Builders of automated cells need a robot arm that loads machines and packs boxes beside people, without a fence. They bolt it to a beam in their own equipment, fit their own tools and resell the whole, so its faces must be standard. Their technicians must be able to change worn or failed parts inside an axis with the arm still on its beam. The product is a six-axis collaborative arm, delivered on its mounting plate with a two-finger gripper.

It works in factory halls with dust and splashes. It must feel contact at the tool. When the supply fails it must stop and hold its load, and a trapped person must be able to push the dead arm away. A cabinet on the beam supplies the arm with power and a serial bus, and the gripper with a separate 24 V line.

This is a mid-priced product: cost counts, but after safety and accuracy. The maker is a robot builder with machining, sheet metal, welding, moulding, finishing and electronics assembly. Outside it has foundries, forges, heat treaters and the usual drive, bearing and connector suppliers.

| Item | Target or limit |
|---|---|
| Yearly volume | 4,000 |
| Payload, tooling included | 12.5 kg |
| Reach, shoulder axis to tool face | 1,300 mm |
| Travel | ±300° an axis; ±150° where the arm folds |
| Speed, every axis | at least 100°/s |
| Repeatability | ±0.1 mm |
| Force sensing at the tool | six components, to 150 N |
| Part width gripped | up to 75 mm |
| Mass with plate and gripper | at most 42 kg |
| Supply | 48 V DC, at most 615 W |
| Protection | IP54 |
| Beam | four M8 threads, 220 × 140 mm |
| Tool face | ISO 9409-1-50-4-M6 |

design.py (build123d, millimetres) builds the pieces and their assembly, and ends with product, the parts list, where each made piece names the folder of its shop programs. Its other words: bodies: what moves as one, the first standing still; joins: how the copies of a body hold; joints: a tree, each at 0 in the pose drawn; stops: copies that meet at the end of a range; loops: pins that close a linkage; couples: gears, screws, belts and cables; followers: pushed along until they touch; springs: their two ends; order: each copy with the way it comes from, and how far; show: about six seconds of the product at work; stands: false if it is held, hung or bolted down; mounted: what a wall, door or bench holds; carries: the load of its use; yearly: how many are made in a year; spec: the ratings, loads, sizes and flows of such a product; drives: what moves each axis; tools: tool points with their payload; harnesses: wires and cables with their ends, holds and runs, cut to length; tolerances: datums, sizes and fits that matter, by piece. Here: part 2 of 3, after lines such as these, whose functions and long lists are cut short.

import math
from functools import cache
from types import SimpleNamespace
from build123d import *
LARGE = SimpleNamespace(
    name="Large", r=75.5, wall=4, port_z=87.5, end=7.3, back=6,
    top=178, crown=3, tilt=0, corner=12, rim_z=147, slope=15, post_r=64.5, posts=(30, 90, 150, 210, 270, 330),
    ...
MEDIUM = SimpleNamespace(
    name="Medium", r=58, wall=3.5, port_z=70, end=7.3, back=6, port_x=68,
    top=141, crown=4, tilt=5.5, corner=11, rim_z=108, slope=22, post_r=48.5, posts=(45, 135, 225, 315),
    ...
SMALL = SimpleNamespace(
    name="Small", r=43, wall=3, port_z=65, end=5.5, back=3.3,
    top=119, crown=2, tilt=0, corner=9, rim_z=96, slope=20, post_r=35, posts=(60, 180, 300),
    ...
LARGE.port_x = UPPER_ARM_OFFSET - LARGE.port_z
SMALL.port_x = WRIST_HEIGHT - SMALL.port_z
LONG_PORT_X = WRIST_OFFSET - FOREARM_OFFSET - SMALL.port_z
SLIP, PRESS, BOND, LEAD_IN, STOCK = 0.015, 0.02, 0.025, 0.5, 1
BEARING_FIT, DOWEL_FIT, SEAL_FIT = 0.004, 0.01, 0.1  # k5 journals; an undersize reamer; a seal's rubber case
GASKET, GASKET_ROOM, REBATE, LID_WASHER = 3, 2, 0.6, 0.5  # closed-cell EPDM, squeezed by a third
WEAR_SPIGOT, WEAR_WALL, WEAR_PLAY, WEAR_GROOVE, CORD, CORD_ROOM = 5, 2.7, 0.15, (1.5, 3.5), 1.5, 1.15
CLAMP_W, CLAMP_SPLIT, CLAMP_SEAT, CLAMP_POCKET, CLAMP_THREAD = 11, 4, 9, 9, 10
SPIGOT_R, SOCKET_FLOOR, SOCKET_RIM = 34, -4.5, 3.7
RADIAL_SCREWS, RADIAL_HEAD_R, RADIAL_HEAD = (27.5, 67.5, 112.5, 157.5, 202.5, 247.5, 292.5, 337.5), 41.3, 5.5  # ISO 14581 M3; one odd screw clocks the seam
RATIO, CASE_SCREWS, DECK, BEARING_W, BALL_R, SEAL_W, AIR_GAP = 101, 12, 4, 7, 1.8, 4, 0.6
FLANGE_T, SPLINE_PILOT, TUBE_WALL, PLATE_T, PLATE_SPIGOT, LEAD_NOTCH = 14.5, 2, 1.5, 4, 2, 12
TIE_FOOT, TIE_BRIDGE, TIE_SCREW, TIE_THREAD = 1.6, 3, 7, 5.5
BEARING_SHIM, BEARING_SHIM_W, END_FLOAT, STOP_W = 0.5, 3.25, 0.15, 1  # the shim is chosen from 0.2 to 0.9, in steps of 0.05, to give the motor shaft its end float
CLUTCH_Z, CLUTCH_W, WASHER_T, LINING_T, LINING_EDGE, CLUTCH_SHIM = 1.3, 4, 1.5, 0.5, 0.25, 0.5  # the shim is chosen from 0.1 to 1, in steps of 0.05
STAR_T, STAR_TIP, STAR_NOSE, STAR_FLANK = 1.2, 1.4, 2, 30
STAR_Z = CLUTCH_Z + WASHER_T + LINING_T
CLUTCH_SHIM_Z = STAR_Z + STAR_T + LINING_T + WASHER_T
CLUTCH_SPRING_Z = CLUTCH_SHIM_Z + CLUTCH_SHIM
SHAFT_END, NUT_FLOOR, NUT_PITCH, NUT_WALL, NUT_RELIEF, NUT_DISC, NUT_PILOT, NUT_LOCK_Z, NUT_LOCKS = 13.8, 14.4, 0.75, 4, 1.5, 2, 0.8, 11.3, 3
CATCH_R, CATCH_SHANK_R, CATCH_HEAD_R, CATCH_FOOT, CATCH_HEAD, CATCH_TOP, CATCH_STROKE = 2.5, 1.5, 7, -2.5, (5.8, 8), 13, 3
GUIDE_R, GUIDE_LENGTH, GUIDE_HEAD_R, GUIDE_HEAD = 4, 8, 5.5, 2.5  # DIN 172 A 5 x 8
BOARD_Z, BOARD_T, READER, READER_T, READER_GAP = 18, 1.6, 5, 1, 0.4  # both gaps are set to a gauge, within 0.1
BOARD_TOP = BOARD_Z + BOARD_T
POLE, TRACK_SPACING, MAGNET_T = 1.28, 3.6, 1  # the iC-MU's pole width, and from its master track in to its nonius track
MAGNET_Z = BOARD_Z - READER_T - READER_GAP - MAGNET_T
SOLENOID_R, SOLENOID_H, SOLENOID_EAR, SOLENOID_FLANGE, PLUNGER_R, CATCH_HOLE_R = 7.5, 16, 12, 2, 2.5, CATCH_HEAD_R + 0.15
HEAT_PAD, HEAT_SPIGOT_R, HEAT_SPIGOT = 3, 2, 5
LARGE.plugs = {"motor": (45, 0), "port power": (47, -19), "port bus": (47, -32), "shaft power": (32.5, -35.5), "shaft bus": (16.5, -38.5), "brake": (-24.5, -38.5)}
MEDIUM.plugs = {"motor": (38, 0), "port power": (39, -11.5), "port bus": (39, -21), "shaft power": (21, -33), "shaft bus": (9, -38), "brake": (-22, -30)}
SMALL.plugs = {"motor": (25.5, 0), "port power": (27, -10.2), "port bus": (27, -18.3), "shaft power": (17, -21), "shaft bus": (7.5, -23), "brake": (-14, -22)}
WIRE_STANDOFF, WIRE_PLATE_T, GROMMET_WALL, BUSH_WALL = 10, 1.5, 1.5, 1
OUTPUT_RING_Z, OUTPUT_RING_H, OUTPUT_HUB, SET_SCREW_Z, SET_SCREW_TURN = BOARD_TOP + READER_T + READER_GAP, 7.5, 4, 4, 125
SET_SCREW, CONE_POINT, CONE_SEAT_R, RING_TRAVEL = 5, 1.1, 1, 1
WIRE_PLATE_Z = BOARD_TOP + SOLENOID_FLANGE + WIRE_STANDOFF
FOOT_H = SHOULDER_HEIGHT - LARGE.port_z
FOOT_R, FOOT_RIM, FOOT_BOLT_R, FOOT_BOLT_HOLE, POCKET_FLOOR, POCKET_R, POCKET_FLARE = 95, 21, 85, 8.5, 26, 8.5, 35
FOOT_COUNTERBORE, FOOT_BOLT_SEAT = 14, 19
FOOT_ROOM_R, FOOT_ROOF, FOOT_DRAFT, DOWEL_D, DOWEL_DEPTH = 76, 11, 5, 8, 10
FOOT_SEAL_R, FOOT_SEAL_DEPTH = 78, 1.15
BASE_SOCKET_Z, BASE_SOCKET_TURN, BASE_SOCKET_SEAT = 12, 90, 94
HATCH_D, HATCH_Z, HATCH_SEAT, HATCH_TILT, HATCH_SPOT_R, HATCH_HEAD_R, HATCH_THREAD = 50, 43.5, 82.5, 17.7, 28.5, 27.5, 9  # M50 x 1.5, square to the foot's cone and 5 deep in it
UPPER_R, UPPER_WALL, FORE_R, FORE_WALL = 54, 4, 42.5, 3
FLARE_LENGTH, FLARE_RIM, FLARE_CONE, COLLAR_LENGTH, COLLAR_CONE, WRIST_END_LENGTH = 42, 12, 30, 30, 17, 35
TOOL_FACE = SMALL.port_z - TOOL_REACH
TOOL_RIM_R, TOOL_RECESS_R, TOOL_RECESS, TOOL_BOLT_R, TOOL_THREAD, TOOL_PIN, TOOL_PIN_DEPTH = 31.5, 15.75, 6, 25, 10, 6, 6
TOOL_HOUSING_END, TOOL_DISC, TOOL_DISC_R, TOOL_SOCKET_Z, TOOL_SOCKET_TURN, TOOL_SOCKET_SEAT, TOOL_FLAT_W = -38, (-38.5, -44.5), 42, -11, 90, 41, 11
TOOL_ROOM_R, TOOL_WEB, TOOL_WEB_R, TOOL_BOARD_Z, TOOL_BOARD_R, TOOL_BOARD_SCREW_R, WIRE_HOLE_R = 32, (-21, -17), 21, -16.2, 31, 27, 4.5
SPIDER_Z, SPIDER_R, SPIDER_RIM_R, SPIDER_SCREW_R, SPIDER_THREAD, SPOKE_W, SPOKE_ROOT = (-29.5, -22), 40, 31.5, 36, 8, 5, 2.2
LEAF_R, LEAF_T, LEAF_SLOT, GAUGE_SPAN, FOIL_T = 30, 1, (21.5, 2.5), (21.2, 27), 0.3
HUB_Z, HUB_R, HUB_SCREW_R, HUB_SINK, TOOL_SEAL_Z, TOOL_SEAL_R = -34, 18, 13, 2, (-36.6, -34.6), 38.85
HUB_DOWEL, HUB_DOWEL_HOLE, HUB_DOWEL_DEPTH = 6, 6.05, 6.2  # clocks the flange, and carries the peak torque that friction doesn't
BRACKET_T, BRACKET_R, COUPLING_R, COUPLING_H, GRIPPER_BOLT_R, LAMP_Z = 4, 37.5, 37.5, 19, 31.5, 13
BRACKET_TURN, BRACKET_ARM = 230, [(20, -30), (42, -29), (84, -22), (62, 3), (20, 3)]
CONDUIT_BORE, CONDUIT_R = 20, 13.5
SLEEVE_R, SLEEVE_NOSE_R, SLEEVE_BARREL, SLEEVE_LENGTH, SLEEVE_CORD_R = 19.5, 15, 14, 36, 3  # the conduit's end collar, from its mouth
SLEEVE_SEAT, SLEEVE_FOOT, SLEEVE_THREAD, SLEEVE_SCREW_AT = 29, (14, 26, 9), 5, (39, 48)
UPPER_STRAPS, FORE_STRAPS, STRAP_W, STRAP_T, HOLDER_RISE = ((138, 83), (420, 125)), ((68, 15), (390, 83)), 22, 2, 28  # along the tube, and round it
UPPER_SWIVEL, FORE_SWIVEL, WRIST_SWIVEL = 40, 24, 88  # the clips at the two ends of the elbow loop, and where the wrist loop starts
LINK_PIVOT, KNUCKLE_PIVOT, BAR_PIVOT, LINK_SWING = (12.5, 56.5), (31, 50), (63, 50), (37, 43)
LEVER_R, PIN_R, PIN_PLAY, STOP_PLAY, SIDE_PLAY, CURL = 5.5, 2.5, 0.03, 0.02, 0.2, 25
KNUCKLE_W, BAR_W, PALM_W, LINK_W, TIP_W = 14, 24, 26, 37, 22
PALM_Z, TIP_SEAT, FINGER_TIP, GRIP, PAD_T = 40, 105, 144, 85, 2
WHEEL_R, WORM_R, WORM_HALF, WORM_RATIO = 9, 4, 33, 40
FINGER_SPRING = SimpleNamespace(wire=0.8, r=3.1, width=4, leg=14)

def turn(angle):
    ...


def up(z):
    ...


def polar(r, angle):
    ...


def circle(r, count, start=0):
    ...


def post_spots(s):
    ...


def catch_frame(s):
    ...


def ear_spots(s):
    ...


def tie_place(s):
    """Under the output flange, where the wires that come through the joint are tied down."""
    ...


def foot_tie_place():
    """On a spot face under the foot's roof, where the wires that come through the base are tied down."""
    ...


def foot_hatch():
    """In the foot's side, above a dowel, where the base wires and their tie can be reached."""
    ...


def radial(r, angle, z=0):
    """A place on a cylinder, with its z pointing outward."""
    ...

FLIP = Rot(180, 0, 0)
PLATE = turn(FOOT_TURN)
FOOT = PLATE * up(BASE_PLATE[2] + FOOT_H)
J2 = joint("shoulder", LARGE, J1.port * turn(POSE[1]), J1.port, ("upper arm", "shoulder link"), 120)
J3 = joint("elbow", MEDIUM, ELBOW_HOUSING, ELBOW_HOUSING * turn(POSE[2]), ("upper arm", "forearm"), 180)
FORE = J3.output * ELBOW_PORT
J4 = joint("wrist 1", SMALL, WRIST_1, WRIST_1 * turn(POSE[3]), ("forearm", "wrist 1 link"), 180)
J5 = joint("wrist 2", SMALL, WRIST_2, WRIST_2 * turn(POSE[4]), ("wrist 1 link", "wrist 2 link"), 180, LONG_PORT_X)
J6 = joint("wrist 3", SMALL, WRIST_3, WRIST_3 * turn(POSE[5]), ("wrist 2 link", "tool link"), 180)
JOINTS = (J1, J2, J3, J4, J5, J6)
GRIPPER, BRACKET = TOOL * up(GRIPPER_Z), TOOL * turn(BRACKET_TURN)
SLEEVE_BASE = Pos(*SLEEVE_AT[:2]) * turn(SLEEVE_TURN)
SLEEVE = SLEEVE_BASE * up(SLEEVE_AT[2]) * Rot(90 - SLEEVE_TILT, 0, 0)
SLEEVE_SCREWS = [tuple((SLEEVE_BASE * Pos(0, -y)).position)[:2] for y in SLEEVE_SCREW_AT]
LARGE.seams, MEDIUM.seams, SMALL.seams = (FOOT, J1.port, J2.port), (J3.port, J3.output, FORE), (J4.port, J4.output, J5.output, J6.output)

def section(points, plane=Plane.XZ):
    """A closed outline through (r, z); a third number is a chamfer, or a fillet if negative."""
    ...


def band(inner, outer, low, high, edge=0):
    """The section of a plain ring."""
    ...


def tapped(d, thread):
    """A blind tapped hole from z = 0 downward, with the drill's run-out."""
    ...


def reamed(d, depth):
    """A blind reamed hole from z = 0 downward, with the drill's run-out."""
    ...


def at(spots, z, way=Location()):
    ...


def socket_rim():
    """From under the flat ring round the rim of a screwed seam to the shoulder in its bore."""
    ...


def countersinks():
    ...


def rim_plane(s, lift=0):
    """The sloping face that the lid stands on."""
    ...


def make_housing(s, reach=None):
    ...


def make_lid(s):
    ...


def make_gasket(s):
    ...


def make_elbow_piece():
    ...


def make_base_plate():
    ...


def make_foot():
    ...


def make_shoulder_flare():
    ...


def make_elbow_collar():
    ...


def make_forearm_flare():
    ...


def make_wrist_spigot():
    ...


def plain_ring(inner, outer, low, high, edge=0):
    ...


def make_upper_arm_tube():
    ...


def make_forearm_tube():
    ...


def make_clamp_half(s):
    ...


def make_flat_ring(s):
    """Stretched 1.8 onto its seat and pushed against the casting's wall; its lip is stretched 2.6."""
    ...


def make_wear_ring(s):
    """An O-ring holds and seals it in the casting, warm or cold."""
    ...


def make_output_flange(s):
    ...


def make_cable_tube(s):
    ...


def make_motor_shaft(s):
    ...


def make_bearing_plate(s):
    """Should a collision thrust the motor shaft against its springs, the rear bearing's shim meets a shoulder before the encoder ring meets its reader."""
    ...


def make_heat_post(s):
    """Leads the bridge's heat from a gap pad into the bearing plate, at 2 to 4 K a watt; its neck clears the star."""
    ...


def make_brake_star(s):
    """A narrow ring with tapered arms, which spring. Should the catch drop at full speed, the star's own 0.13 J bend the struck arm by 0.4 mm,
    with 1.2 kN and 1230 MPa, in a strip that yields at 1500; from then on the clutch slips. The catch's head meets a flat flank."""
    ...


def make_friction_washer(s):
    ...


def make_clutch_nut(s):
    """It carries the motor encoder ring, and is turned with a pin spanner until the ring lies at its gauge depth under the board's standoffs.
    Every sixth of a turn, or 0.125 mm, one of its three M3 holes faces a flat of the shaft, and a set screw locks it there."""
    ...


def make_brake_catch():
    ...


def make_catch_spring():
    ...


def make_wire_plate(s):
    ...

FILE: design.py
def make_drive_board(s):
    with BuildPart() as board:
        with BuildSketch():
            Circle(s.plate_r)
            with Locations((s.flat_x, 0)):
                Rectangle(20, 2 * s.r, align=(Align.MIN, Align.CENTER), mode=Mode.SUBTRACT)
            Circle(s.tube_r + BUSH_WALL, mode=Mode.SUBTRACT)
            with Locations(polar(s.catch_r, s.catch_angle)):
                Circle(CATCH_HOLE_R, mode=Mode.SUBTRACT)
            with Locations(post_spots(s) + ear_spots(s)):
                Circle(1.6, mode=Mode.SUBTRACT)
        extrude(amount=BOARD_T)
    return board.part


# Tool end
def make_tool_housing():
    with BuildPart() as housing:
        revolve(section([(SMALL.r, TOOL_HOUSING_END, LEAD_IN), (SMALL.r, -SMALL.back), *socket_rim(), (TOOL_ROOM_R, SOCKET_FLOOR), (TOOL_ROOM_R, TOOL_WEB[1]), (TOOL_WEB_R, TOOL_WEB[1]),
                         (TOOL_WEB_R, TOOL_WEB[0]), (SPIDER_RIM_R, TOOL_WEB[0]), (SPIDER_RIM_R + 1, SPIDER_Z[1]), (SPIDER_R, SPIDER_Z[1]), (SPIDER_R, TOOL_HOUSING_END, LEAD_IN)]), Axis.Z)
        add(countersinks(), mode=Mode.SUBTRACT)
        with Locations(at(circle(SPIDER_SCREW_R, 8, 22.5), SPIDER_Z[1], FLIP)):
            add(tapped(3, SPIDER_THREAD), mode=Mode.SUBTRACT)
        with Locations(at(circle(TOOL_BOARD_SCREW_R, 4, 45), TOOL_WEB[1])):
            Hole(1.5, 5)
        with Locations(radial(TOOL_SOCKET_SEAT, TOOL_SOCKET_TURN, TOOL_SOCKET_Z)):  # flat and M8 x 0.5 for the connector
            Box(TOOL_FLAT_W, SMALL.r, 3, align=(Align.CENTER, Align.CENTER, Align.MIN), mode=Mode.SUBTRACT)
            Hole(4, 12)
    return housing.part


def spider_windows(corner=SPOKE_ROOT):
    with BuildSketch(Plane.XY.offset(SPIDER_Z[1])) as windows:
        Circle(SPIDER_RIM_R)
        Rectangle(2 * LEAF_R, 2 * LEAF_R, mode=Mode.INTERSECT)
        Circle(HUB_R + 1, mode=Mode.SUBTRACT)
        with PolarLocations(0, 2, angular_range=180):
            Rectangle(2 * SPIDER_R, SPOKE_W, mode=Mode.SUBTRACT)
        fillet(windows.vertices(), corner)
    return windows.sketch


def spider_section():
    low, high = SPIDER_Z
    return section([(0, HUB_Z), (HUB_R - SLIP, HUB_Z, LEAD_IN), (HUB_R - SLIP, low), (SPIDER_R - SLIP, low, LEAD_IN), (SPIDER_R - SLIP, high, LEAD_IN), (0, high)])


def make_sensor_spider():
    """Each spoke ends on a thin leaf that gives along it, so that every load bends the spokes.
    They stay elastic when the braked wrist is forced back by its tool."""
    low, high = SPIDER_Z
    with BuildPart() as spider:
        revolve(spider_section(), Axis.Z)
        extrude(spider_windows(), low - high, mode=Mode.SUBTRACT)
        with BuildSketch(Plane.XY.offset(high)), PolarLocations(LEAF_R + LEAF_T + LEAF_SLOT[1] / 2, 4):
            SlotOverall(*LEAF_SLOT, rotation=90)
        extrude(amount=low - high, mode=Mode.SUBTRACT)
        with PolarLocations(SPIDER_SCREW_R, 8, 22.5):
            Hole(1.7)
        with Locations(at(circle(HUB_SCREW_R, 4, 45), high)):
            CounterBoreHole(2.75, 4.5, HUB_SINK)
        add(Pos(-HUB_SCREW_R, 0, HUB_Z) * FLIP * reamed(HUB_DOWEL_HOLE, HUB_DOWEL_DEPTH), mode=Mode.SUBTRACT)
    return spider.part


def make_tool_flange():
    rim, spigot, top = TOOL_RIM_R - 0.01, SPIDER_R - 0.25, HUB_Z + 0.7
    with BuildPart() as flange:
        revolve(section([(0, TOOL_FACE + TOOL_RECESS), (TOOL_RECESS_R, TOOL_FACE + TOOL_RECESS), (TOOL_RECESS_R, TOOL_FACE, LEAD_IN), (rim, TOOL_FACE, LEAD_IN), (rim, TOOL_DISC[1]),
                         (TOOL_DISC_R, TOOL_DISC[1], 3), (TOOL_DISC_R, TOOL_DISC[0]), (spigot, TOOL_DISC[0]), (spigot, TOOL_SEAL_Z[0]), (TOOL_SEAL_R, TOOL_SEAL_Z[0]),
                         (TOOL_SEAL_R, TOOL_SEAL_Z[1]), (spigot, TOOL_SEAL_Z[1]), (spigot, top), (HUB_R + 3, top), (HUB_R + 3, HUB_Z + 2), (HUB_R, HUB_Z + 2, LEAD_IN), (HUB_R, HUB_Z), (0, HUB_Z)]), Axis.Z)
        with Locations(at(circle(TOOL_BOLT_R, 4, 45), TOOL_FACE, FLIP)):
            add(tapped(6, TOOL_THREAD), mode=Mode.SUBTRACT)
        add(Pos(0, TOOL_BOLT_R, TOOL_FACE) * FLIP * reamed(TOOL_PIN, TOOL_PIN_DEPTH), mode=Mode.SUBTRACT)
        with Locations(at(circle(HUB_SCREW_R, 4, 45), HUB_Z)):
            add(tapped(5, 7.5), mode=Mode.SUBTRACT)
        add(Pos(-HUB_SCREW_R, 0, HUB_Z) * reamed(HUB_DOWEL, HUB_DOWEL_DEPTH), mode=Mode.SUBTRACT)
    return flange.part


def make_tool_board():
    with BuildPart() as board:
        with BuildSketch():
            Circle(TOOL_BOARD_R)
            Circle(WIRE_HOLE_R, mode=Mode.SUBTRACT)
            with PolarLocations(TOOL_BOARD_SCREW_R, 4, 45):
                Circle(1.6, mode=Mode.SUBTRACT)
        extrude(amount=BOARD_T)
    return board.part


def make_conduit_bracket():
    with BuildPart() as bracket:
        with BuildSketch():
            Circle(BRACKET_R)
            with Locations(turn(BRACKET_TURN)):
                add(section([(*corner, -2) for corner in BRACKET_ARM], Plane.XY))
                with Locations(SLEEVE_SCREWS):
                    Circle(2.25, mode=Mode.SUBTRACT)
            Circle(TOOL_RECESS_R + 0.25, mode=Mode.SUBTRACT)
            with Locations(*circle(TOOL_BOLT_R, 4, 45), (0, -TOOL_BOLT_R)):
                Circle(3.3, mode=Mode.SUBTRACT)
        extrude(amount=BRACKET_T)
    return bracket.part


# Bought parts of a joint
def make_circular_spline(s):
    with BuildPart() as spline:
        revolve(band(s.pitch_r + 0.1, s.spline_r, s.seat_z, s.race_z, LEAD_IN), Axis.Z)
        with PolarLocations(s.inner_r, s.inner_screws):
            Hole(s.screw / 2 + 0.25)
    return spline.part


def make_flexspline(s):
    sleeve, brim, groove = s.pitch_r - 0.8, s.deck_z - s.brim, s.race_r + 1.25
    with BuildPart() as hat:
        revolve(section([(sleeve, s.seat_z + 0.5), (s.pitch_r, s.seat_z + 0.5), (s.pitch_r, s.deck_z - 2), (s.race_r + 0.3, s.deck_z - 2), (s.race_r + 0.3, brim), (s.gear_r - SLIP, brim),
                         (s.gear_r - SLIP, s.deck_z, LEAD_IN), (groove + 2.2, s.deck_z), (groove + 2.2, s.deck_z - 1.15), (groove, s.deck_z - 1.15), (groove, s.deck_z),
                         (s.race_r + 0.3, s.deck_z), (s.race_r + 0.3, s.deck_z - 1.2), (sleeve, s.deck_z - 1.2, -1)]), Axis.Z)
        with PolarLocations(s.case_r, CASE_SCREWS, s.case_start):
            Hole(s.screw / 2 + 0.25)
    return hat.part


def make_wave_generator(s):
    bore, rim, low, high = s.journal_r - 0.5, s.pitch_r - 0.9, s.seat_z + 0.5, s.race_z
    balls = [(0.78 * rim, 0), (0.78 * rim, 1.5), (0.94 * rim, 1.5), (0.94 * rim, 0)]
    with BuildPart() as cam:  # the oval is drawn round
        revolve(section([(bore, low), *[(r, low + z) for r, z in balls], (rim, low, 0.3), (rim, high, 0.3), *[(r, high - z) for r, z in balls[::-1]], (bore, high, 0.2)]), Axis.Z)
    return cam.part


def make_output_inner_ring(s):
    middle, top = s.race_z + s.race_w / 2, s.race_z + s.race_w - 0.5
    pilot = [(s.spline_r + DOWEL_FIT, s.race_z), (s.spline_r + DOWEL_FIT, s.race_z - SPLINE_PILOT, 0.3), (s.race_r - 0.1, s.race_z - SPLINE_PILOT)]  # centres the circular spline
    with BuildPart() as ring:
        revolve(section([(s.pitch_r + 1, s.race_z), *pilot, (s.race_r - 0.1, middle - 2), (s.race_r + 1.9, middle), (s.race_r - 0.1, middle + 2), (s.race_r - 0.1, top), (s.pitch_r + 1, top)]), Axis.Z)
        with Locations(at(circle(s.inner_r, s.inner_screws), top)):
            CounterBoreHole(s.screw / 2 + 0.25, CAP_HEAD[s.screw] / 2 + 0.25, top - (s.seat_z + s.race_w + s.brim))
    return ring.part


def make_output_outer_ring(s):
    middle, top = s.race_z + s.race_w / 2, s.race_z + s.race_w
    with BuildPart() as ring:
        revolve(section([(s.race_r, s.race_z), (s.gear_r - SLIP, s.race_z), (s.gear_r - SLIP, top, LEAD_IN), (s.race_r, top), (s.race_r, middle + 2), (s.race_r + 2, middle), (s.race_r, middle - 2)]), Axis.Z)
        with PolarLocations(s.case_r, CASE_SCREWS, s.case_start):
            Hole(s.screw / 2 + 0.25)
    return ring.part


def stator_slots(s):
    inner, outer = s.gap_r + 1, s.stator_r - s.ledge - 0.7
    with BuildSketch(Plane.XY.offset(s.stack_z)) as slots:
        with PolarLocations((inner + outer) / 2, s.slots, 180 / s.slots):
            Rectangle(outer - inner, math.pi * inner / s.slots)
    return slots.sketch


def make_stator(s):
    with BuildPart() as stack:
        revolve(section([(s.gap_r, s.stack_z), (s.stator_r, s.stack_z, 0.3), (s.stator_r, s.stack_z + s.stack), (s.gap_r, s.stack_z + s.stack)]), Axis.Z)
        extrude(stator_slots(s), s.stack, mode=Mode.SUBTRACT)
    return stack.part


def make_windings(s):
    with BuildPart() as windings:
        extrude(stator_slots(s), s.stack)
        for z, way in ((s.stack_z, -1), (s.stack_z + s.stack, 1)):
            inner, outer, end = s.gap_r + 0.7, s.stator_r - s.ledge - 0.4, z + way * s.overhang
            revolve(section([(inner, z), (outer, z), (outer, end, 1.5), (inner, end, 1.5)]), Axis.Z)
    return windings.part


def make_rotor(s):
    r = s.gap_r - AIR_GAP
    with BuildPart() as rotor:
        revolve(band(s.rotor_r, r, s.stack_z, s.stack_z + s.stack, 0.3), Axis.Z)
        with Locations(up(s.stack_z)), PolarLocations(r, s.poles, 180 / s.poles):
            Box(4, 0.8, 3 * s.stack, mode=Mode.SUBTRACT)
    return rotor.part


def make_bearing_inner(s):
    with BuildPart() as ring:
        revolve(band(s.journal_r, s.journal_r + 1.9, 0, BEARING_W, 0.3), Axis.Z)
        with Locations(up(BEARING_W / 2)):
            Torus(s.journal_r + 3, BALL_R + 0.05, mode=Mode.SUBTRACT)
    return ring.part


def make_bearing_outer(s):
    with BuildPart() as ring:  # in one with its shields and its balls
        inner, shield = s.journal_r + 1.95, s.bearing_r - 2.5
        revolve(section([(inner, 0.3), (shield, 0.3), (shield, 0), (s.bearing_r, 0, 0.3), (s.bearing_r, BEARING_W, 0.3), (shield, BEARING_W), (shield, BEARING_W - 0.3), (inner, BEARING_W - 0.3)]), Axis.Z)
        with Locations(up(BEARING_W / 2)):
            Torus(s.journal_r + 3, BALL_R)
    return ring.part


def make_lip_seal(shaft_r, r):
    with BuildPart() as seal:
        revolve(section([(shaft_r + 1, 0), (r + SEAL_FIT, 0, 0.3), (r + SEAL_FIT, SEAL_W), (r - 1.2, SEAL_W), (r - 1.2, 1.2), (shaft_r + 1.6, 1.2), (shaft_r + 1, 3.5), (shaft_r, 3.2), (shaft_r, 2.6)]), Axis.Z)
    return seal.part


def make_o_ring(bore, cord):
    with BuildPart() as ring:
        Torus((bore + cord) / 2, cord / 2)
    return ring.part


def make_wave_spring(w):
    """Three waves. The nest is drawn 0.2 higher than its room; free, it is 0.8 to 2.6 higher."""
    rise, radii = (w.height + 0.2 - w.count * w.strip) / 2, (w.outer / 2 - w.width, w.outer / 2)
    edges = [Edge.make_spline([(*polar(r, a), rise * (1 - math.cos(math.radians(3 * a))) - 0.1) for a in range(0, 360, 15)], periodic=True, parameters=list(range(25))) for r in radii]
    with BuildPart() as spring:
        add(Solid.extrude(Face.make_surface_from_curves(*edges), (0, 0, w.strip)))
    return spring.part


def make_brake_lining(s):
    return plain_ring(s.end_r + LINING_EDGE, s.end_r + CLUTCH_W - LINING_EDGE, 0, LINING_T)


def make_clutch_shim(s):
    return plain_ring(s.end_r + 0.1, s.end_r + CLUTCH_W, 0, CLUTCH_SHIM)


def make_bearing_shim(s):
    outer = s.bearing_r - 0.25
    return plain_ring(outer - BEARING_SHIM_W, outer, 0, BEARING_SHIM)


def make_catch_guide():
    bore, seat, low = CATCH_R + 0.008, GUIDE_R + DOWEL_FIT, GUIDE_HEAD - GUIDE_LENGTH
    with BuildPart() as bush:
        revolve(section([(bore, low), (seat, low, 0.4), (seat, 0), (GUIDE_HEAD_R, 0), (GUIDE_HEAD_R, GUIDE_HEAD, 0.3), (bore, GUIDE_HEAD, -0.6)]), Axis.Z)
    return bush.part


def make_motor_encoder_ring(s):
    return plain_ring(s.magnet_bore_r, s.encoder_r, MAGNET_Z, MAGNET_Z + MAGNET_T, 0.2)


def set_screw_place(s):
    return radial(s.tube_r - 0.25 + OUTPUT_HUB, SET_SCREW_TURN, s.plate_z + OUTPUT_RING_Z + SET_SCREW_Z)


def make_output_encoder_ring(s):
    """It slides on the tube, down onto a feeler gauge on its reader; the cone of its set screw, at 0.2 N m, then wedges in the tube's slot and keys it."""
    bore, low = s.tube_r - 0.25, s.plate_z + OUTPUT_RING_Z
    hub, top = bore + OUTPUT_HUB, low + OUTPUT_RING_H
    with BuildPart() as ring:
        revolve(section([(bore, low, 0.3), (s.encoder_r, low), (s.encoder_r, low + 2), (hub, low + 2), (hub, top, 0.3), (bore, top)]), Axis.Z)
        with Locations(set_screw_place(s)):
            Hole(1.5, OUTPUT_HUB + 1)
    return ring.part


def make_tube_bush(s):
    """Centres the board on the cable tube, and then steadies the tube's free end."""
    bore, seat, low = s.tube_r + 0.02, s.tube_r + BUSH_WALL + PRESS, BOARD_Z - 0.9
    with BuildPart() as bush:
        revolve(section([(bore, low, 0.3), (seat, low, 0.3), (seat, BOARD_TOP), (seat + 1, BOARD_TOP), (seat + 1, BOARD_TOP + 0.5), (bore, BOARD_TOP + 0.5)]), Axis.Z)
    return bush.part


def make_encoder_reader():
    with BuildPart() as chip:
        Box(READER, READER, READER_T, align=(Align.CENTER, Align.CENTER, Align.MIN))
    return chip.part


def make_solenoid():
    room, stop = PLUNGER_R + 1.1, BOARD_TOP + 12
    with BuildPart() as solenoid:
        with BuildSketch(Plane.XY.offset(BOARD_TOP)):
            SlotCenterToCenter(2 * SOLENOID_EAR, 7, rotation=90)
            with Locations((0, SOLENOID_EAR), (0, -SOLENOID_EAR)):
                Circle(1.7, mode=Mode.SUBTRACT)
        extrude(amount=SOLENOID_FLANGE)
        revolve(section([(0, BOARD_TOP), (SOLENOID_R, BOARD_TOP), (SOLENOID_R, BOARD_TOP + SOLENOID_H, LEAD_IN), (0, BOARD_TOP + SOLENOID_H)]), Axis.Z)
        revolve(band(0, PLUNGER_R + 0.1, BOARD_TOP, stop), Axis.Z, mode=Mode.SUBTRACT)
        revolve(band(0, room, stop - 4 - CATCH_STROKE, stop), Axis.Z, mode=Mode.SUBTRACT)
    return solenoid.part


def make_plunger():
    stop = BOARD_TOP + 12
    with BuildPart() as plunger:
        revolve(section([(0, CATCH_TOP + 0.5), (CATCH_SHANK_R, CATCH_TOP + 0.5), (CATCH_SHANK_R, CATCH_HEAD[1], LEAD_IN), (PLUNGER_R, CATCH_HEAD[1]), (PLUNGER_R, stop - 4), (PLUNGER_R + 1, stop - 4), (PLUNGER_R + 1, stop), (0, stop)]), Axis.Z)
    return plunger.part


def make_grommet(hole):
    r, bore, t, lip = hole / 2, hole / 2 - GROMMET_WALL, WIRE_PLATE_T, 1.5
    with BuildPart() as grommet:
        revolve(section([(bore, -t - lip, -0.3), (r + lip, -t - lip, -0.6), (r + lip, -t, -0.6), (r, -t), (r, 0), (r + lip, 0, -0.6), (r + lip, lip, -0.6), (bore, lip, -0.3)]), Axis.Z)
    return grommet.part


def make_wire_clip():
    with BuildPart() as clip:
        with BuildSketch(Plane.YZ):
            Rectangle(10, 2, align=(Align.CENTER, Align.MIN))
            with Locations((0, 5)):
                Circle(3.5)
                Circle(2, mode=Mode.SUBTRACT)
                Rectangle(1.5, 4, align=(Align.CENTER, Align.MIN), mode=Mode.SUBTRACT)
        extrude(amount=6, both=True)
    return clip.part


def make_tie_mount():
    with BuildPart() as mount:
        with BuildSketch(), Locations((0, 2)):
            RectangleRounded(7, TIE_SCREW + 1.5, 1, align=(Align.CENTER, Align.MIN))
        extrude(amount=TIE_FOOT)
        Box(7, 6, TIE_BRIDGE, align=(Align.CENTER, Align.CENTER, Align.MIN))
        Box(3, 8, TIE_BRIDGE - 1, align=(Align.CENTER, Align.CENTER, Align.MIN), mode=Mode.SUBTRACT)
        with Locations((0, TIE_SCREW)):
            Hole(1.6)
    return mount.part


def make_gauge_foil():
    """A flexible circuit whose four tabs are wound round the spokes, with gauges on all four faces of each."""
    (low, high), (inner, outer) = SPIDER_Z, GAUGE_SPAN
    with BuildPart() as foil:
        with BuildSketch(Plane.YZ.offset(inner), mode=Mode.PRIVATE) as tab, Locations((0, (low + high) / 2)):
            Rectangle(SPOKE_W + 2 * FOIL_T, high - low + 2 * FOIL_T)
            Rectangle(SPOKE_W, high - low, mode=Mode.SUBTRACT)
        with PolarLocations(0, 4):
            add(extrude(tab.sketch, outer - inner, mode=Mode.PRIVATE))
        with BuildSketch(Plane.XY.offset(high)):
            Circle(6)
            with PolarLocations(0, 2, angular_range=180):
                Rectangle(2 * outer, SPOKE_W - 1)
        extrude(amount=FOIL_T)
    return foil.part


# Fasteners and sockets
CAP_HEAD = {3: 5.5, 4: 7, 5: 8.5, 6: 10, 8: 13}
CAP_KEY = {3: 2.5, 4: 3, 5: 4, 6: 5, 8: 6}


def screw(d, length, head, key, socket, tip=None):
    with BuildPart() as part:
        revolve(section([(0, -length), (d / 2, -length, tip or 0.12 * d), *head, (0, head[-1][1])]), Axis.Z)
        with BuildSketch(Plane.XY.offset(head[-1][1])):
            RegularPolygon(key / 2, 6, major_radius=False)
        extrude(amount=-socket, mode=Mode.SUBTRACT)
    return part.part


def make_cap_screw(d, length):
    return screw(d, length, [(d / 2, 0), (CAP_HEAD[d] / 2, 0), (CAP_HEAD[d] / 2, d, 0.1 * d)], CAP_KEY[d], 0.55 * d)


def make_button_screw(length):
    return screw(3, length, [(1.5, 0), (2.85, 0), (2.85, 0.3), (2.2, 1.15), (1.3, 1.65)], 2, 1.1)


def make_countersunk_screw(length):
    return screw(3, length, [(1.5, 1.5 - RADIAL_HEAD / 2), (RADIAL_HEAD / 2, 0)], 2.2, 0.8)  # its T10 socket is drawn as a hexagon


def make_set_screw(point):
    return screw(3, SET_SCREW, [(1.5, 0)], 1.5, 1.2, point)


def make_standoff(length, stud):
    with BuildPart() as standoff:
        with BuildSketch():
            RegularPolygon(2.5, 6, major_radius=False)
        extrude(amount=length)
        revolve(section([(0, -stud), (1.5, -stud, 0.3), (1.5, 0), (0, 0)]), Axis.Z)
        with Locations(up(length)):
            Hole(1.5, 7)
    return standoff.part


def make_hatch_plug():
    return screw(HATCH_D, HATCH_THREAD, [(HATCH_D / 2, 0), (HATCH_HEAD_R, 0), (HATCH_HEAD_R, 4, 1)], 22, 3, 1)


def make_socket(thread, length, hexagon, nose, height):
    """A round panel connector that screws into a wall from outside."""
    with BuildPart() as socket:
        with BuildSketch():
            RegularPolygon(hexagon / 2, 6, major_radius=False)
        extrude(amount=3)
        revolve(section([(0, -length), (thread / 2, -length, 0.4), (thread / 2, 0), (nose / 2, 3), (nose / 2, height, 0.4), (nose / 2 - 1.2, height), (nose / 2 - 1.2, height - 1), (0, height - 1)]), Axis.Z)
        with Locations(up(height)), PolarLocations(nose / 4, 8):
            Hole(nose / 20, 4)
    return socket.part


# Bought tooling
def make_coupling():
    with BuildPart() as coupling:  # ISO 9409-1-50-4-M6
        revolve(section([(0, -BRACKET_T - 3), (TOOL_RECESS_R - SLIP, -BRACKET_T - 3, LEAD_IN), (TOOL_RECESS_R - SLIP, 0), (COUPLING_R, 0, 1), (COUPLING_R, COUPLING_H, 1), (0, COUPLING_H)]), Axis.Z)
        with Locations(up(COUPLING_H)):
            with PolarLocations(TOOL_BOLT_R, 4, 45):
                CounterBoreHole(3.3, 5.5, COUPLING_H - 8)
            with Locations(gripper_bolts()):
                Hole(2.5, 11)
        with Locations(radial(COUPLING_R, -90, LAMP_Z)):
            Hole(4, 2)
        with BuildSketch(), Locations((0, -TOOL_BOLT_R)):  # the spigot centres it, and the pin in this slot only clocks it
            SlotCenterToCenter(1, TOOL_PIN + 2 * SLIP, rotation=90)
        extrude(amount=7, mode=Mode.SUBTRACT)
    return coupling.part


def gripper_bolts():
    return [polar(GRIPPER_BOLT_R, angle) for angle in (70, 110, 250, 290)]


def make_lamp():
    with BuildPart() as lens:
        revolve(section([(0, -2), (4, -2), (4, 1, -1.5), (0, 1)]), Axis.Z)
    return lens.part


def swung(pivot):
    return pivot[0] + LINK_SWING[0], pivot[1] + LINK_SWING[1]


def pin_at(xz, r, width):
    with BuildPart() as pin:
        with Locations((xz[0], 0, xz[1])):
            Cylinder(r, width, rotation=(90, 0, 0))
    return pin.part


def lever(a, b, r=LEVER_R):
    """The outline of a bar between two pivots."""
    with BuildSketch(Plane.XZ) as outline:
        SlotCenterPoint(((a[0] + b[0]) / 2, (a[1] + b[1]) / 2), b, 2 * r)
    return outline.sketch


def along(a, b, distance):
    return tuple(p + (q - p) * distance / math.dist(a, b) for p, q in zip(a, b))

WORM = Pos(0, 0, KNUCKLE_PIVOT[1] - WHEEL_R - WORM_R - SIDE_PLAY) * Rot(0, 90, 0)


def make_gripper_body():
    side = [(32, 4), (32, 25, -10), (39, 41, -10), (39, 58, -7), (18, 67, -8)]
    outline = section([*side, *[(-p[0], *p[1:]) for p in side[::-1]]])
    with BuildPart() as body:
        extrude(outline, LINK_W / 2, both=True)
        revolve(section([(0, 0), (COUPLING_R, 0, 1), (COUPLING_R, 22, -12), (24, PALM_Z - 1, -6), (0, PALM_Z - 1)]), Axis.Z)
        with Locations(up(PALM_Z)):
            Box(100, KNUCKLE_W + 2 * SIDE_PLAY, 40, align=(Align.CENTER, Align.CENTER, Align.MIN), mode=Mode.SUBTRACT)
        with Locations(up(LINK_PIVOT[1] - LEVER_R - 3)), GridLocations(0, PALM_W + 10, 1, 2):  # room for the links' cheeks
            Box(100, 10, 40, align=(Align.CENTER, Align.CENTER, Align.MIN), mode=Mode.SUBTRACT)
        with Locations(up(LINK_PIVOT[1] - 8)):  # palm
            Box(2 * (KNUCKLE_PIVOT[0] - WHEEL_R - 2), PALM_W, 18, align=(Align.CENTER, Align.CENTER, Align.MIN))
        with PolarLocations(0, 2):
            add(pin_at(LINK_PIVOT, PIN_R, LINK_W + 1))
            add(pin_at(KNUCKLE_PIVOT, PIN_R, PALM_W + 1))
        with Locations(WORM):
            Cylinder(WORM_R + PIN_PLAY, 2 * WORM_HALF + SIDE_PLAY, mode=Mode.SUBTRACT)
        with Locations(at(gripper_bolts(), PALM_Z - 1)):
            CounterBoreHole(2.75, 4.75, PALM_Z - 13)
    return body.part


def make_gripper_worm():
    """A left-hand and a right-hand worm on one shaft, which the motor turns; the teeth are not drawn"""
    return plain_ring(0, WORM_R, -WORM_HALF, WORM_HALF, LEAD_IN)


def spring_legs():
    """Root and tip of the finger spring's legs: one lies in the knuckle and one in the bar."""
    w, (x, z) = FINGER_SPRING, BAR_PIVOT
    y = (w.width - w.wire) / 2
    return [(Vector(x, -y, z - w.r), Vector(x - w.leg, -y, z - w.r)), (Vector(x + w.r, y, z), Vector(x + w.r, y, z + w.leg))]


def spring_leg(k):
    root, tip = spring_legs()[k]
    return Solid.make_cylinder(FINGER_SPRING.wire / 2, FINGER_SPRING.leg, Plane(root, z_dir=tip - root))


def make_finger_spring():
    """Its coil is drawn as a ring"""
    w = FINGER_SPRING
    with BuildPart() as spring:
        add(pin_at(BAR_PIVOT, w.r + w.wire / 2 + 0.05, w.width + 0.1))
        add(pin_at(BAR_PIVOT, w.r - w.wire / 2 - 0.05, w.width + 0.1), mode=Mode.SUBTRACT)
        add([spring_leg(0), spring_leg(1)])
    return spring.part


def make_gripper_knuckle():
    """The worm turns its hub. The bar rests on its top face while the finger stays parallel, and on its sloping nose when the finger is curled."""
    (x0, z), x1, (run, fall) = KNUCKLE_PIVOT, BAR_PIVOT[0], polar(6, CURL)
    crest = x1 + LEVER_R * math.tan(math.radians(CURL / 2))
    with BuildPart() as knuckle:
        extrude(section([(x0, z - LEVER_R), (crest + run, z - LEVER_R, -5), (crest + run, z + LEVER_R - fall, -1), (crest, z + LEVER_R, -LEVER_R), (x0, z + LEVER_R)]), KNUCKLE_W / 2, both=True)
        add(pin_at(KNUCKLE_PIVOT, WHEEL_R, KNUCKLE_W))
        for pivot in (KNUCKLE_PIVOT, BAR_PIVOT):
            add(pin_at(pivot, PIN_R + PIN_PLAY, KNUCKLE_W), mode=Mode.SUBTRACT)
        with Locations((x1 + 1, 0, z)):  # slot for the spring
            Box(2 * LEVER_R + 2, FINGER_SPRING.width + 1, 3 * LEVER_R, mode=Mode.SUBTRACT)
        add(spring_leg(0), mode=Mode.SUBTRACT)
    return knuckle.part


def make_gripper_bar():
    top = swung(KNUCKLE_PIVOT)
    with BuildPart() as bar:
        extrude(lever(BAR_PIVOT, top, LEVER_R + 1), BAR_W / 2, both=True)
        for (x, z), depth in ((BAR_PIVOT, LEVER_R + STOP_PLAY), (top, 12)):  # forks
            with Locations((x, 0, z)):
                Box(30, KNUCKLE_W + 2 * SIDE_PLAY, 2 * depth, mode=Mode.SUBTRACT)
        with Locations((BAR_PIVOT[0], 0, BAR_PIVOT[1] - LEVER_R)):
            Box(30, KNUCKLE_W + 2 * SIDE_PLAY, LEVER_R, mode=Mode.SUBTRACT)
        for pivot in (BAR_PIVOT, top):
            add(pin_at(pivot, PIN_R, BAR_W + 1))
        add(spring_leg(1), mode=Mode.SUBTRACT)
    return bar.part


def make_gripper_link():
    """Two cheeks beside the palm, and the web between them that a round work piece presses on, so that the fingertip curls in behind it."""
    top = swung(LINK_PIVOT)
    with BuildPart() as link:
        extrude(lever(LINK_PIVOT, top), LINK_W / 2, both=True)
        Box(200, PALM_W + 2 * SIDE_PLAY, 300, mode=Mode.SUBTRACT)
        extrude(lever(along(LINK_PIVOT, top, 26), along(LINK_PIVOT, top, 42), LEVER_R - 1), LINK_W / 2, both=True)
        add(pin_at(LINK_PIVOT, PIN_R + PIN_PLAY, LINK_W), mode=Mode.SUBTRACT)
        add(pin_at(top, PIN_R, LINK_W + 1))
    return link.part


def make_gripper_finger():
    """Carries the fingertip, between link and bar."""
    inner, outer, face = swung(LINK_PIVOT), swung(KNUCKLE_PIVOT), GRIP / 2 + PAD_T
    with BuildPart() as finger:
        extrude(lever(inner, outer, LEVER_R - 0.5), KNUCKLE_W / 2, both=True)
        extrude(section([(face, inner[1]), outer, (outer[0] + 4, outer[1] + 3), (outer[0] - 2, TIP_SEAT), (face, TIP_SEAT)]), KNUCKLE_W / 2, both=True)
        add(pin_at(inner, LEVER_R - 0.6, PALM_W))
        for pivot in (inner, outer):
            add(pin_at(pivot, PIN_R + PIN_PLAY, PALM_W), mode=Mode.SUBTRACT)
    return finger.part


def make_fingertip():
    face, heel = GRIP / 2 + PAD_T, swung(KNUCKLE_PIVOT)[0] - 2
    with BuildPart() as tip:
        extrude(section([(face, TIP_SEAT), (heel, TIP_SEAT), (heel, TIP_SEAT + 4, -2), (face + 7, TIP_SEAT + 13, -6), (face + 4, FINGER_TIP, -2), (face, FINGER_TIP)]), TIP_W / 2, both=True)
    return tip.part


def make_finger_pad():
    with BuildPart() as pad:
        with BuildSketch(Plane.YZ.offset(GRIP / 2)), Locations((0, FINGER_TIP)):
            RectangleRounded(TIP_W, FINGER_TIP - TIP_SEAT - 2, 2, align=(Align.CENTER, Align.MAX))
        extrude(amount=PAD_T)
    return pad.part


def make_conduit_collar():
    """The conduit clicks into its mouth; the cable goes on through its nose."""
    with BuildPart() as collar:
        with BuildSketch(Plane.XY.offset(BRACKET_T)), Locations(SLEEVE_BASE * Pos(0, -SLEEVE_SCREW_AT[1] - 5)):
            RectangleRounded(*SLEEVE_FOOT[:2], 3, align=(Align.CENTER, Align.MIN))
        extrude(amount=SLEEVE_FOOT[2])
        for outline, mode in (([(0, 0), (SLEEVE_R, 0, 1), (SLEEVE_R, SLEEVE_BARREL, -10), (SLEEVE_NOSE_R, SLEEVE_LENGTH, -2), (0, SLEEVE_LENGTH)], Mode.ADD),
                              ([(0, 0), (CONDUIT_R + 1, 0), (CONDUIT_R, 1), (CONDUIT_R, SLEEVE_BARREL), (SLEEVE_CORD_R, SLEEVE_LENGTH - 3), (SLEEVE_CORD_R, SLEEVE_LENGTH), (0, SLEEVE_LENGTH)], Mode.SUBTRACT)):
            add(SLEEVE * revolve(section(outline), Axis.Z, mode=Mode.PRIVATE), mode=mode)
        with Locations(SLEEVE_BASE * Pos(0, -SLEEVE_SEAT, BRACKET_T)):  # flat seat on the bracket
            Box(2 * SLEEVE_R, SLEEVE_LENGTH, SLEEVE_R, align=(Align.CENTER, Align.MAX, Align.MAX), mode=Mode.SUBTRACT)
        with Locations(at(SLEEVE_SCREWS, BRACKET_T, FLIP)):
            Hole(2, SLEEVE_THREAD)
    return collar.part


def make_strap(r):
    with BuildPart() as strap:
        revolve(band(r, r + STRAP_T, -STRAP_W / 2, STRAP_W / 2), Axis.Z)
        with Locations(radial(r + STRAP_T + 0.5, -75)):  # buckle
            Box(STRAP_W + 4, 9, 3)
    return strap.part


def clip_eye(r, swivel=0):
    return Pos(r + HOLDER_RISE, 0) * Rot(swivel, 0, 0)


def make_conduit_holder(r, swivel=0):
    with BuildPart() as holder:
        with BuildSketch():  # saddle
            with Locations((r, 0)):
                RectangleRounded(14, 30, 3)
            Circle(r + STRAP_T, mode=Mode.SUBTRACT)
        extrude(amount=STRAP_W / 2, both=True)
        with Locations(radial(r + 8, 0)):  # neck
            Cylinder(9, 6)
        with Locations(clip_eye(r, swivel)):
            Cylinder(CONDUIT_R + 3.5, STRAP_W)
            Cylinder(CONDUIT_R, STRAP_W, mode=Mode.SUBTRACT)
    return holder.part


# Places of the copies
def housed(s, part, *places):
    """A copy at each place in the housing of each joint of that size."""
    return [j.housing * place * part for j in JOINTS if j.size is s for place in places or [Location()]]


def driven(s, part, *places):
    """The same on the joints' outputs."""
    return [j.output * place * part for j in JOINTS if j.size is s for place in places or [Location()]]


def everywhere(part, places):
    """Copies in all six housings; places gives them for a size."""
    return [j.housing * place * part for j in JOINTS for place in places(j.size)]


def on_catches(part, place=Location()):
    return everywhere(part, lambda s: [catch_frame(s) * place])


def bearings(s, ring):
    return housed(s, ring(s), up(s.front_z), up(s.rear_z))


def case_screws(s):
    return housed(s, make_cap_screw(s.screw, s.screw_length), *at(circle(s.case_r, CASE_SCREWS, s.case_start), s.race_z, FLIP))


def output_screws(s):
    return driven(s, make_cap_screw(s.screw, s.screw_length), *at(circle(s.inner_r, s.inner_screws), s.seat_z + s.race_w + s.brim))


def deck_seals(s):
    return housed(s, make_lip_seal(s.journal_r, s.seal_r), up(s.seal_z + SEAL_W) * FLIP)


def nose_seals(s):
    return driven(s, make_lip_seal(s.end_r, s.nose_seal_r), up(s.nose_z))


def gear_o_rings(s):
    return housed(s, make_o_ring(2 * s.race_r + 3, 1.5), up(s.deck_z - 0.575))


def nest(s, w, z):
    return housed(s, make_wave_spring(w), *[up(z + k * w.strip) for k in range(w.count)])


def bearing_shims(s):
    return housed(s, make_bearing_shim(s), up(s.rear_z + BEARING_W))


def preload_springs(s):
    return nest(s, s.preload, s.preload_z)


def clutch_springs(s):
    return nest(s, s.clutch, s.plate_z + CLUTCH_SPRING_Z)


def friction_washers(s):
    return housed(s, make_friction_washer(s), up(s.plate_z + CLUTCH_Z), up(s.plate_z + CLUTCH_SHIM_Z - WASHER_T))


def clutch_shims(s):
    return housed(s, make_clutch_shim(s), up(s.plate_z + CLUTCH_SHIM_Z))


def brake_linings(s):
    return housed(s, make_brake_lining(s), up(s.plate_z + STAR_Z - LINING_T), up(s.plate_z + STAR_Z + STAR_T))


def wear_o_rings(s):
    return housed(s, make_o_ring(2 * s.gear_r - CORD_ROOM - CORD, CORD), up(s.end + sum(WEAR_GROOVE) / 2))


def heat_posts(s):
    return housed(s, make_heat_post(s), Pos(*s.heat_at, s.plate_z))


def gap_pads(s):
    return housed(s, plain_ring(0, s.heat_r, BOARD_Z - HEAT_PAD, BOARD_Z), Pos(*s.heat_at, s.plate_z))


def gaskets(s):
    return housed(s, make_gasket(s), rim_plane(s).offset((GASKET_ROOM - GASKET) / 2).location)


def on_posts(s, z):
    return [turn(angle) * Pos(s.post_r, 0, z) * turn(30) for angle in s.posts]


def lid_standoffs(s):
    return housed(s, make_standoff(s.lid_standoff, 6), *on_posts(s, s.plate_z + BOARD_TOP))


def reader_places(s):
    return [Pos(0, s.reader_r, s.plate_z + BOARD_Z) * FLIP, Pos(0, -s.reader_r, s.plate_z + BOARD_TOP)]


def clamp_places(s):
    return [seam * turn(angle) for seam in s.seams for angle in (90, 270)]


UPPER_HOLDS = [J2.port * up(z) * turn(angle) for z, angle in UPPER_STRAPS]
FORE_HOLDS = [FORE * up(z) * turn(angle) for z, angle in FORE_STRAPS]
CLIPS = [("Upper arm", 1, "conduit", UPPER_HOLDS[0] * clip_eye(UPPER_R)), ("Upper arm", 2, "swivel", UPPER_HOLDS[1] * clip_eye(UPPER_R, UPPER_SWIVEL)),
         ("Forearm", 1, "swivel", FORE_HOLDS[0] * clip_eye(FORE_R, FORE_SWIVEL)), ("Forearm", 2, "conduit", FORE_HOLDS[1] * clip_eye(FORE_R, WRIST_SWIVEL))]
BASE_SOCKET = FOOT * radial(BASE_SOCKET_SEAT, BASE_SOCKET_TURN, BASE_SOCKET_Z - FOOT_H)
TUBE_CLIPS = [end * radial(r - wall - 3.3, 200, length) * FLIP for end, r, wall, length in (
    (J2.port, UPPER_R, UPPER_WALL, FLARE_LENGTH), (J3.port, UPPER_R, UPPER_WALL, COLLAR_LENGTH + 2), (FORE, FORE_R, FORE_WALL, FLARE_LENGTH), (J4.port, FORE_R, FORE_WALL, WRIST_END_LENGTH))]
TIES = [FOOT * foot_tie_place(), *(j.output * tie_place(j.size) for j in JOINTS[1:])]
TOOL_SOCKET = J6.output * radial(TOOL_SOCKET_SEAT, TOOL_SOCKET_TURN, TOOL_SOCKET_Z)
FINGERS = (GRIPPER, GRIPPER * turn(180))


def placed(part, places):
    return [place * part for place in places]


if __name__ == "__main__":
    assembly = Compound(children=[
        PLATE * make_base_plate(),  # Base plate-1
        *placed(plain_ring(0, DOWEL_D / 2, 0, 20, LEAD_IN), [PLATE * p for p in at(circle(FOOT_BOLT_R, 2), 0.5)]),  # Foot dowel
        FOOT * make_foot(),  # Foot-1
        FOOT * up(FOOT_SEAL_DEPTH / 2 - FOOT_H) * make_o_ring(2 * FOOT_SEAL_R - 3, 1.5),  # Foot O-ring-1
        *placed(make_cap_screw(8, 30), [FOOT * p for p in at(circle(FOOT_BOLT_R, 4, 45), FOOT_BOLT_SEAT - FOOT_H)]),  # Foot bolt
        BASE_SOCKET * turn(30) * make_socket(16, 19, 20, 17, 16),  # Base socket-1
        FOOT * foot_hatch() * make_hatch_plug(),  # Hatch plug-1
        *placed(make_wire_clip(), TUBE_CLIPS),  # Wire clip
        J2.port * make_shoulder_flare(),  # Shoulder flare-1
        J2.port * up(FLARE_LENGTH) * make_upper_arm_tube(),  # Upper arm tube-1
        J3.port * make_elbow_collar(),  # Elbow collar-1
        J3.output * make_elbow_piece(),  # Elbow piece-1
        FORE * make_forearm_flare(),  # Forearm flare-1
        FORE * up(FLARE_LENGTH) * make_forearm_tube(),  # Forearm tube-1
        J4.port * make_wrist_spigot(),  # Wrist spigot-1
        *housed(LARGE, make_housing(LARGE)),  # Large housing
        *housed(MEDIUM, make_housing(MEDIUM)),  # Medium housing
        *placed(make_housing(SMALL), [J4.housing, J6.housing]),  # Small housing
        J5.housing * make_housing(SMALL, LONG_PORT_X),  # Long port housing-1
        *housed(LARGE, make_lid(LARGE)),  # Large lid
        *housed(MEDIUM, make_lid(MEDIUM)),  # Medium lid
        *housed(SMALL, make_lid(SMALL)),  # Small lid
        *gaskets(LARGE),  # Large lid gasket
        *gaskets(MEDIUM),  # Medium lid gasket
        *gaskets(SMALL),  # Small lid gasket
        *placed(make_flat_ring(LARGE), LARGE.seams),  # Large flat ring
        *placed(make_flat_ring(MEDIUM), MEDIUM.seams),  # Medium flat ring
        *placed(make_flat_ring(SMALL), SMALL.seams),  # Small flat ring
        *housed(LARGE, make_wear_ring(LARGE)),  # Large wear ring
        *housed(MEDIUM, make_wear_ring(MEDIUM)),  # Medium wear ring
        *housed(SMALL, make_wear_ring(SMALL)),  # Small wear ring
        *wear_o_rings(LARGE),  # Large wear O-ring
        *wear_o_rings(MEDIUM),  # Medium wear O-ring
        *wear_o_rings(SMALL),  # Small wear O-ring
        *placed(make_clamp_half(LARGE), clamp_places(LARGE)),  # Large clamp half
        *placed(make_clamp_half(MEDIUM), clamp_places(MEDIUM)),  # Medium clamp half
        *driven(LARGE, make_output_flange(LARGE)),  # Large output flange
        *driven(MEDIUM, make_output_flange(MEDIUM)),  # Medium output flange
        *driven(SMALL, make_output_flange(SMALL)),  # Small output flange
        *housed(LARGE, make_cable_tube(LARGE), turn(SET_SCREW_TURN)),  # Large cable tube
        *housed(MEDIUM, make_cable_tube(MEDIUM), turn(SET_SCREW_TURN)),  # Medium cable tube
        *housed(SMALL, make_cable_tube(SMALL), turn(SET_SCREW_TURN)),  # Small cable tube
        *housed(LARGE, make_tube_bush(LARGE), up(LARGE.plate_z)),  # Large tube bush
        *housed(MEDIUM, make_tube_bush(MEDIUM), up(MEDIUM.plate_z)),  # Medium tube bush
        *housed(SMALL, make_tube_bush(SMALL), up(SMALL.plate_z)),  # Small tube bush
        *driven(LARGE, make_circular_spline(LARGE)),  # Large circular spline
        *driven(MEDIUM, make_circular_spline(MEDIUM)),  # Medium circular spline
        *driven(SMALL, make_circular_spline(SMALL)),  # Small circular spline
        *housed(LARGE, make_flexspline(LARGE)),  # Large flexspline
        *housed(MEDIUM, make_flexspline(MEDIUM)),  # Medium flexspline
        *housed(SMALL, make_flexspline(SMALL)),  # Small flexspline
        *housed(LARGE, make_wave_generator(LARGE)),  # Large wave generator
        *housed(MEDIUM, make_wave_generator(MEDIUM)),  # Medium wave generator
        *housed(SMALL, make_wave_generator(SMALL)),  # Small wave generator
        *driven(LARGE, make_output_inner_ring(LARGE)),  # Large output bearing inner ring
        *driven(MEDIUM, make_output_inner_ring(MEDIUM)),  # Medium output bearing inner ring
        *driven(SMALL, make_output_inner_ring(SMALL)),  # Small output bearing inner ring
        *housed(LARGE, make_output_outer_ring(LARGE)),  # Large output bearing outer ring
        *housed(MEDIUM, make_output_outer_ring(MEDIUM)),  # Medium output bearing outer ring
        *housed(SMALL, make_output_outer_ring(SMALL)),  # Small output bearing outer ring
        *case_screws(LARGE),  # Large case screw
        *case_screws(MEDIUM),  # Medium case screw
        *case_screws(SMALL),  # Small case screw
        *output_screws(LARGE),  # Large output screw
        *output_screws(MEDIUM),  # Medium output screw
        *output_screws(SMALL),  # Small output screw
        *gear_o_rings(LARGE),  # Large gear O-ring
        *gear_o_rings(MEDIUM),  # Medium gear O-ring
        *gear_o_rings(SMALL),  # Small gear O-ring
        *deck_seals(LARGE),  # Large deck seal
        *deck_seals(MEDIUM),  # Medium deck seal
        *deck_seals(SMALL),  # Small deck seal
        *nose_seals(LARGE),  # Large nose seal
        *nose_seals(MEDIUM),  # Medium nose seal
        *nose_seals(SMALL),  # Small nose seal
        *housed(LARGE, make_stator(LARGE)),  # Large motor stator
        *housed(MEDIUM, make_stator(MEDIUM)),  # Medium motor stator
        *housed(SMALL, make_stator(SMALL)),  # Small motor stator
        *housed(LARGE, make_windings(LARGE)),  # Large motor windings
        *housed(MEDIUM, make_windings(MEDIUM)),  # Medium motor windings
        *housed(SMALL, make_windings(SMALL)),  # Small motor windings
        *housed(LARGE, make_rotor(LARGE)),  # Large motor rotor
        *housed(MEDIUM, make_rotor(MEDIUM)),  # Medium motor rotor
        *housed(SMALL, make_rotor(SMALL)),  # Small motor rotor
        *housed(LARGE, make_motor_shaft(LARGE)),  # Large motor shaft
        *housed(MEDIUM, make_motor_shaft(MEDIUM)),  # Medium motor shaft
        *housed(SMALL, make_motor_shaft(SMALL)),  # Small motor shaft
        *bearings(LARGE, make_bearing_inner),  # Large motor bearing inner ring
        *bearings(MEDIUM, make_bearing_inner),  # Medium motor bearing inner ring
        *bearings(SMALL, make_bearing_inner),  # Small motor bearing inner ring
        *bearings(LARGE, make_bearing_outer),  # Large motor bearing outer ring
        *bearings(MEDIUM, make_bearing_outer),  # Medium motor bearing outer ring
        *bearings(SMALL, make_bearing_outer),  # Small motor bearing outer ring
        *bearing_shims(LARGE),  # Large bearing shim
        *bearing_shims(MEDIUM),  # Medium bearing shim
        *bearing_shims(SMALL),  # Small bearing shim
        *preload_springs(LARGE),  # Large preload spring
        *preload_springs(MEDIUM),  # Medium preload spring
        *preload_springs(SMALL),  # Small preload spring
        *housed(LARGE, make_bearing_plate(LARGE)),  # Large bearing plate
        *housed(MEDIUM, make_bearing_plate(MEDIUM)),  # Medium bearing plate
        *housed(SMALL, make_bearing_plate(SMALL)),  # Small bearing plate
        *heat_posts(LARGE),  # Large heat post
        *heat_posts(MEDIUM),  # Medium heat post
        *heat_posts(SMALL),  # Small heat post
        *gap_pads(LARGE),  # Large gap pad
        *gap_pads(MEDIUM),  # Medium gap pad
        *gap_pads(SMALL),  # Small gap pad
        *friction_washers(LARGE),  # Large friction washer
        *friction_washers(MEDIUM),  # Medium friction washer
        *friction_washers(SMALL),  # Small friction washer
        *brake_linings(LARGE),  # Large brake lining
        *brake_linings(MEDIUM),  # Medium brake lining
        *brake_linings(SMALL),  # Small brake lining
        *housed(LARGE, make_brake_star(LARGE), up(LARGE.plate_z + STAR_Z)),  # Large brake star
        *housed(MEDIUM, make_brake_star(MEDIUM), up(MEDIUM.plate_z + STAR_Z)),  # Medium brake star
        *housed(SMALL, make_brake_star(SMALL), up(SMALL.plate_z + STAR_Z)),  # Small brake star
        *clutch_shims(LARGE),  # Large clutch shim
        *clutch_shims(MEDIUM),  # Medium clutch shim
        *clutch_shims(SMALL),  # Small clutch shim
        *clutch_springs(LARGE),  # Large clutch spring
        *clutch_springs(MEDIUM),  # Medium clutch spring
        *clutch_springs(SMALL),  # Small clutch spring
        *housed(LARGE, make_clutch_nut(LARGE), up(LARGE.plate_z)),  # Large clutch nut
        *housed(MEDIUM, make_clutch_nut(MEDIUM), up(MEDIUM.plate_z)),  # Medium clutch nut
        *housed(SMALL, make_clutch_nut(SMALL), up(SMALL.plate_z)),  # Small clutch nut
        *everywhere(make_set_screw(LEAD_IN), lambda s: [radial(s.flat_r + SET_SCREW, s.lock_angle, s.plate_z + NUT_LOCK_Z)]),  # Nut set screw
        *housed(LARGE, make_motor_encoder_ring(LARGE), up(LARGE.plate_z)),  # Large motor encoder ring
        *housed(MEDIUM, make_motor_encoder_ring(MEDIUM), up(MEDIUM.plate_z)),  # Medium motor encoder ring
        *housed(SMALL, make_motor_encoder_ring(SMALL), up(SMALL.plate_z)),  # Small motor encoder ring
        *housed(LARGE, make_output_encoder_ring(LARGE)),  # Large output encoder ring
        *housed(MEDIUM, make_output_encoder_ring(MEDIUM)),  # Medium output encoder ring
        *housed(SMALL, make_output_encoder_ring(SMALL)),  # Small output encoder ring
        *everywhere(make_set_screw(CONE_POINT), lambda s: [set_screw_place(s) * up(SET_SCREW - OUTPUT_HUB - CONE_POINT + 1.5 - CONE_SEAT_R - 2 * SLIP)]),  # Encoder set screw
        *housed(LARGE, make_drive_board(LARGE), up(LARGE.plate_z + BOARD_Z)),  # Large drive board
        *housed(MEDIUM, make_drive_board(MEDIUM), up(MEDIUM.plate_z + BOARD_Z)),  # Medium drive board
        *housed(SMALL, make_drive_board(SMALL), up(SMALL.plate_z + BOARD_Z)),  # Small drive board
        *housed(LARGE, make_wire_plate(LARGE), up(LARGE.plate_z + WIRE_PLATE_Z)),  # Large wire plate
        *housed(MEDIUM, make_wire_plate(MEDIUM), up(MEDIUM.plate_z + WIRE_PLATE_Z)),  # Medium wire plate
        *housed(SMALL, make_wire_plate(SMALL), up(SMALL.plate_z + WIRE_PLATE_Z)),  # Small wire plate
        *on_catches(make_catch_guide()),  # Catch guide bush
        *on_catches(make_solenoid()),  # Brake solenoid
        *on_catches(make_plunger()),  # Solenoid plunger
        *on_catches(make_brake_catch()),  # Brake catch
        *on_catches(make_catch_spring(), up(CATCH_HEAD[1])),  # Catch spring
        *everywhere(make_encoder_reader(), reader_places),  # Encoder reader
        *housed(LARGE, make_grommet(LARGE.grommet), up(LARGE.plate_z + WIRE_PLATE_Z + WIRE_PLATE_T)),  # Large wire grommet
        *everywhere(make_grommet(SMALL.grommet), lambda s: [up(s.plate_z + WIRE_PLATE_Z + WIRE_PLATE_T)] * (s is not LARGE)),  # Wire grommet
        *everywhere(make_standoff(BOARD_Z, 10), lambda s: on_posts(s, s.plate_z)),  # Board standoff
        *everywhere(make_standoff(BOARD_Z, 5), lambda s: at(ear_spots(s), s.plate_z)),  # Solenoid standoff
        *everywhere(make_standoff(WIRE_STANDOFF, 8), lambda s: at(ear_spots(s), s.plate_z + BOARD_TOP + SOLENOID_FLANGE)),  # Wire plate standoff
        *everywhere(make_button_screw(6), lambda s: at(ear_spots(s), s.plate_z + WIRE_PLATE_Z + WIRE_PLATE_T)),  # Wire plate screw
        *placed(make_tie_mount(), TIES),  # Tie mount
        *placed(make_button_screw(6), [place * Pos(0, TIE_SCREW, TIE_FOOT) for place in TIES]),  # Tie mount screw
        *lid_standoffs(LARGE),  # Large lid standoff
        *lid_standoffs(MEDIUM),  # Medium lid standoff
        *lid_standoffs(SMALL),  # Small lid standoff
        *everywhere(plain_ring(1.6, 3.5, 0, LID_WASHER), lambda s: on_posts(s, s.lid_seat_z)),  # Lid sealing washer
        *everywhere(make_button_screw(6), lambda s: on_posts(s, s.lid_seat_z + LID_WASHER)),  # Lid screw
        *placed(make_cap_screw(5, 20), [p * Pos(CLAMP_SEAT, s.clamp_screw_r) * Rot(0, 90, 0) for s in (LARGE, MEDIUM) for p in clamp_places(s)]),  # Clamp screw
        *placed(make_countersunk_screw(12), [seam * radial(RADIAL_HEAD_R, angle) for seam in SMALL.seams for angle in RADIAL_SCREWS]),  # Seam screw
        J6.output * make_tool_housing(),  # Tool housing-1
        J6.output * make_sensor_spider(),  # Sensor spider-1
        J6.output * make_gauge_foil(),  # Strain gauge foil-1
        J6.output * make_tool_flange(),  # Tool flange-1
        J6.output * Pos(-HUB_SCREW_R, 0, HUB_Z - HUB_DOWEL_DEPTH) * plain_ring(0, HUB_DOWEL / 2, 0, 12, LEAD_IN),  # Hub dowel-1
        J6.output * up(sum(TOOL_SEAL_Z) / 2) * make_o_ring(77.35, 1.5),  # Tool O-ring-1
        J6.output * up(TOOL_BOARD_Z) * make_tool_board(),  # Tool board-1
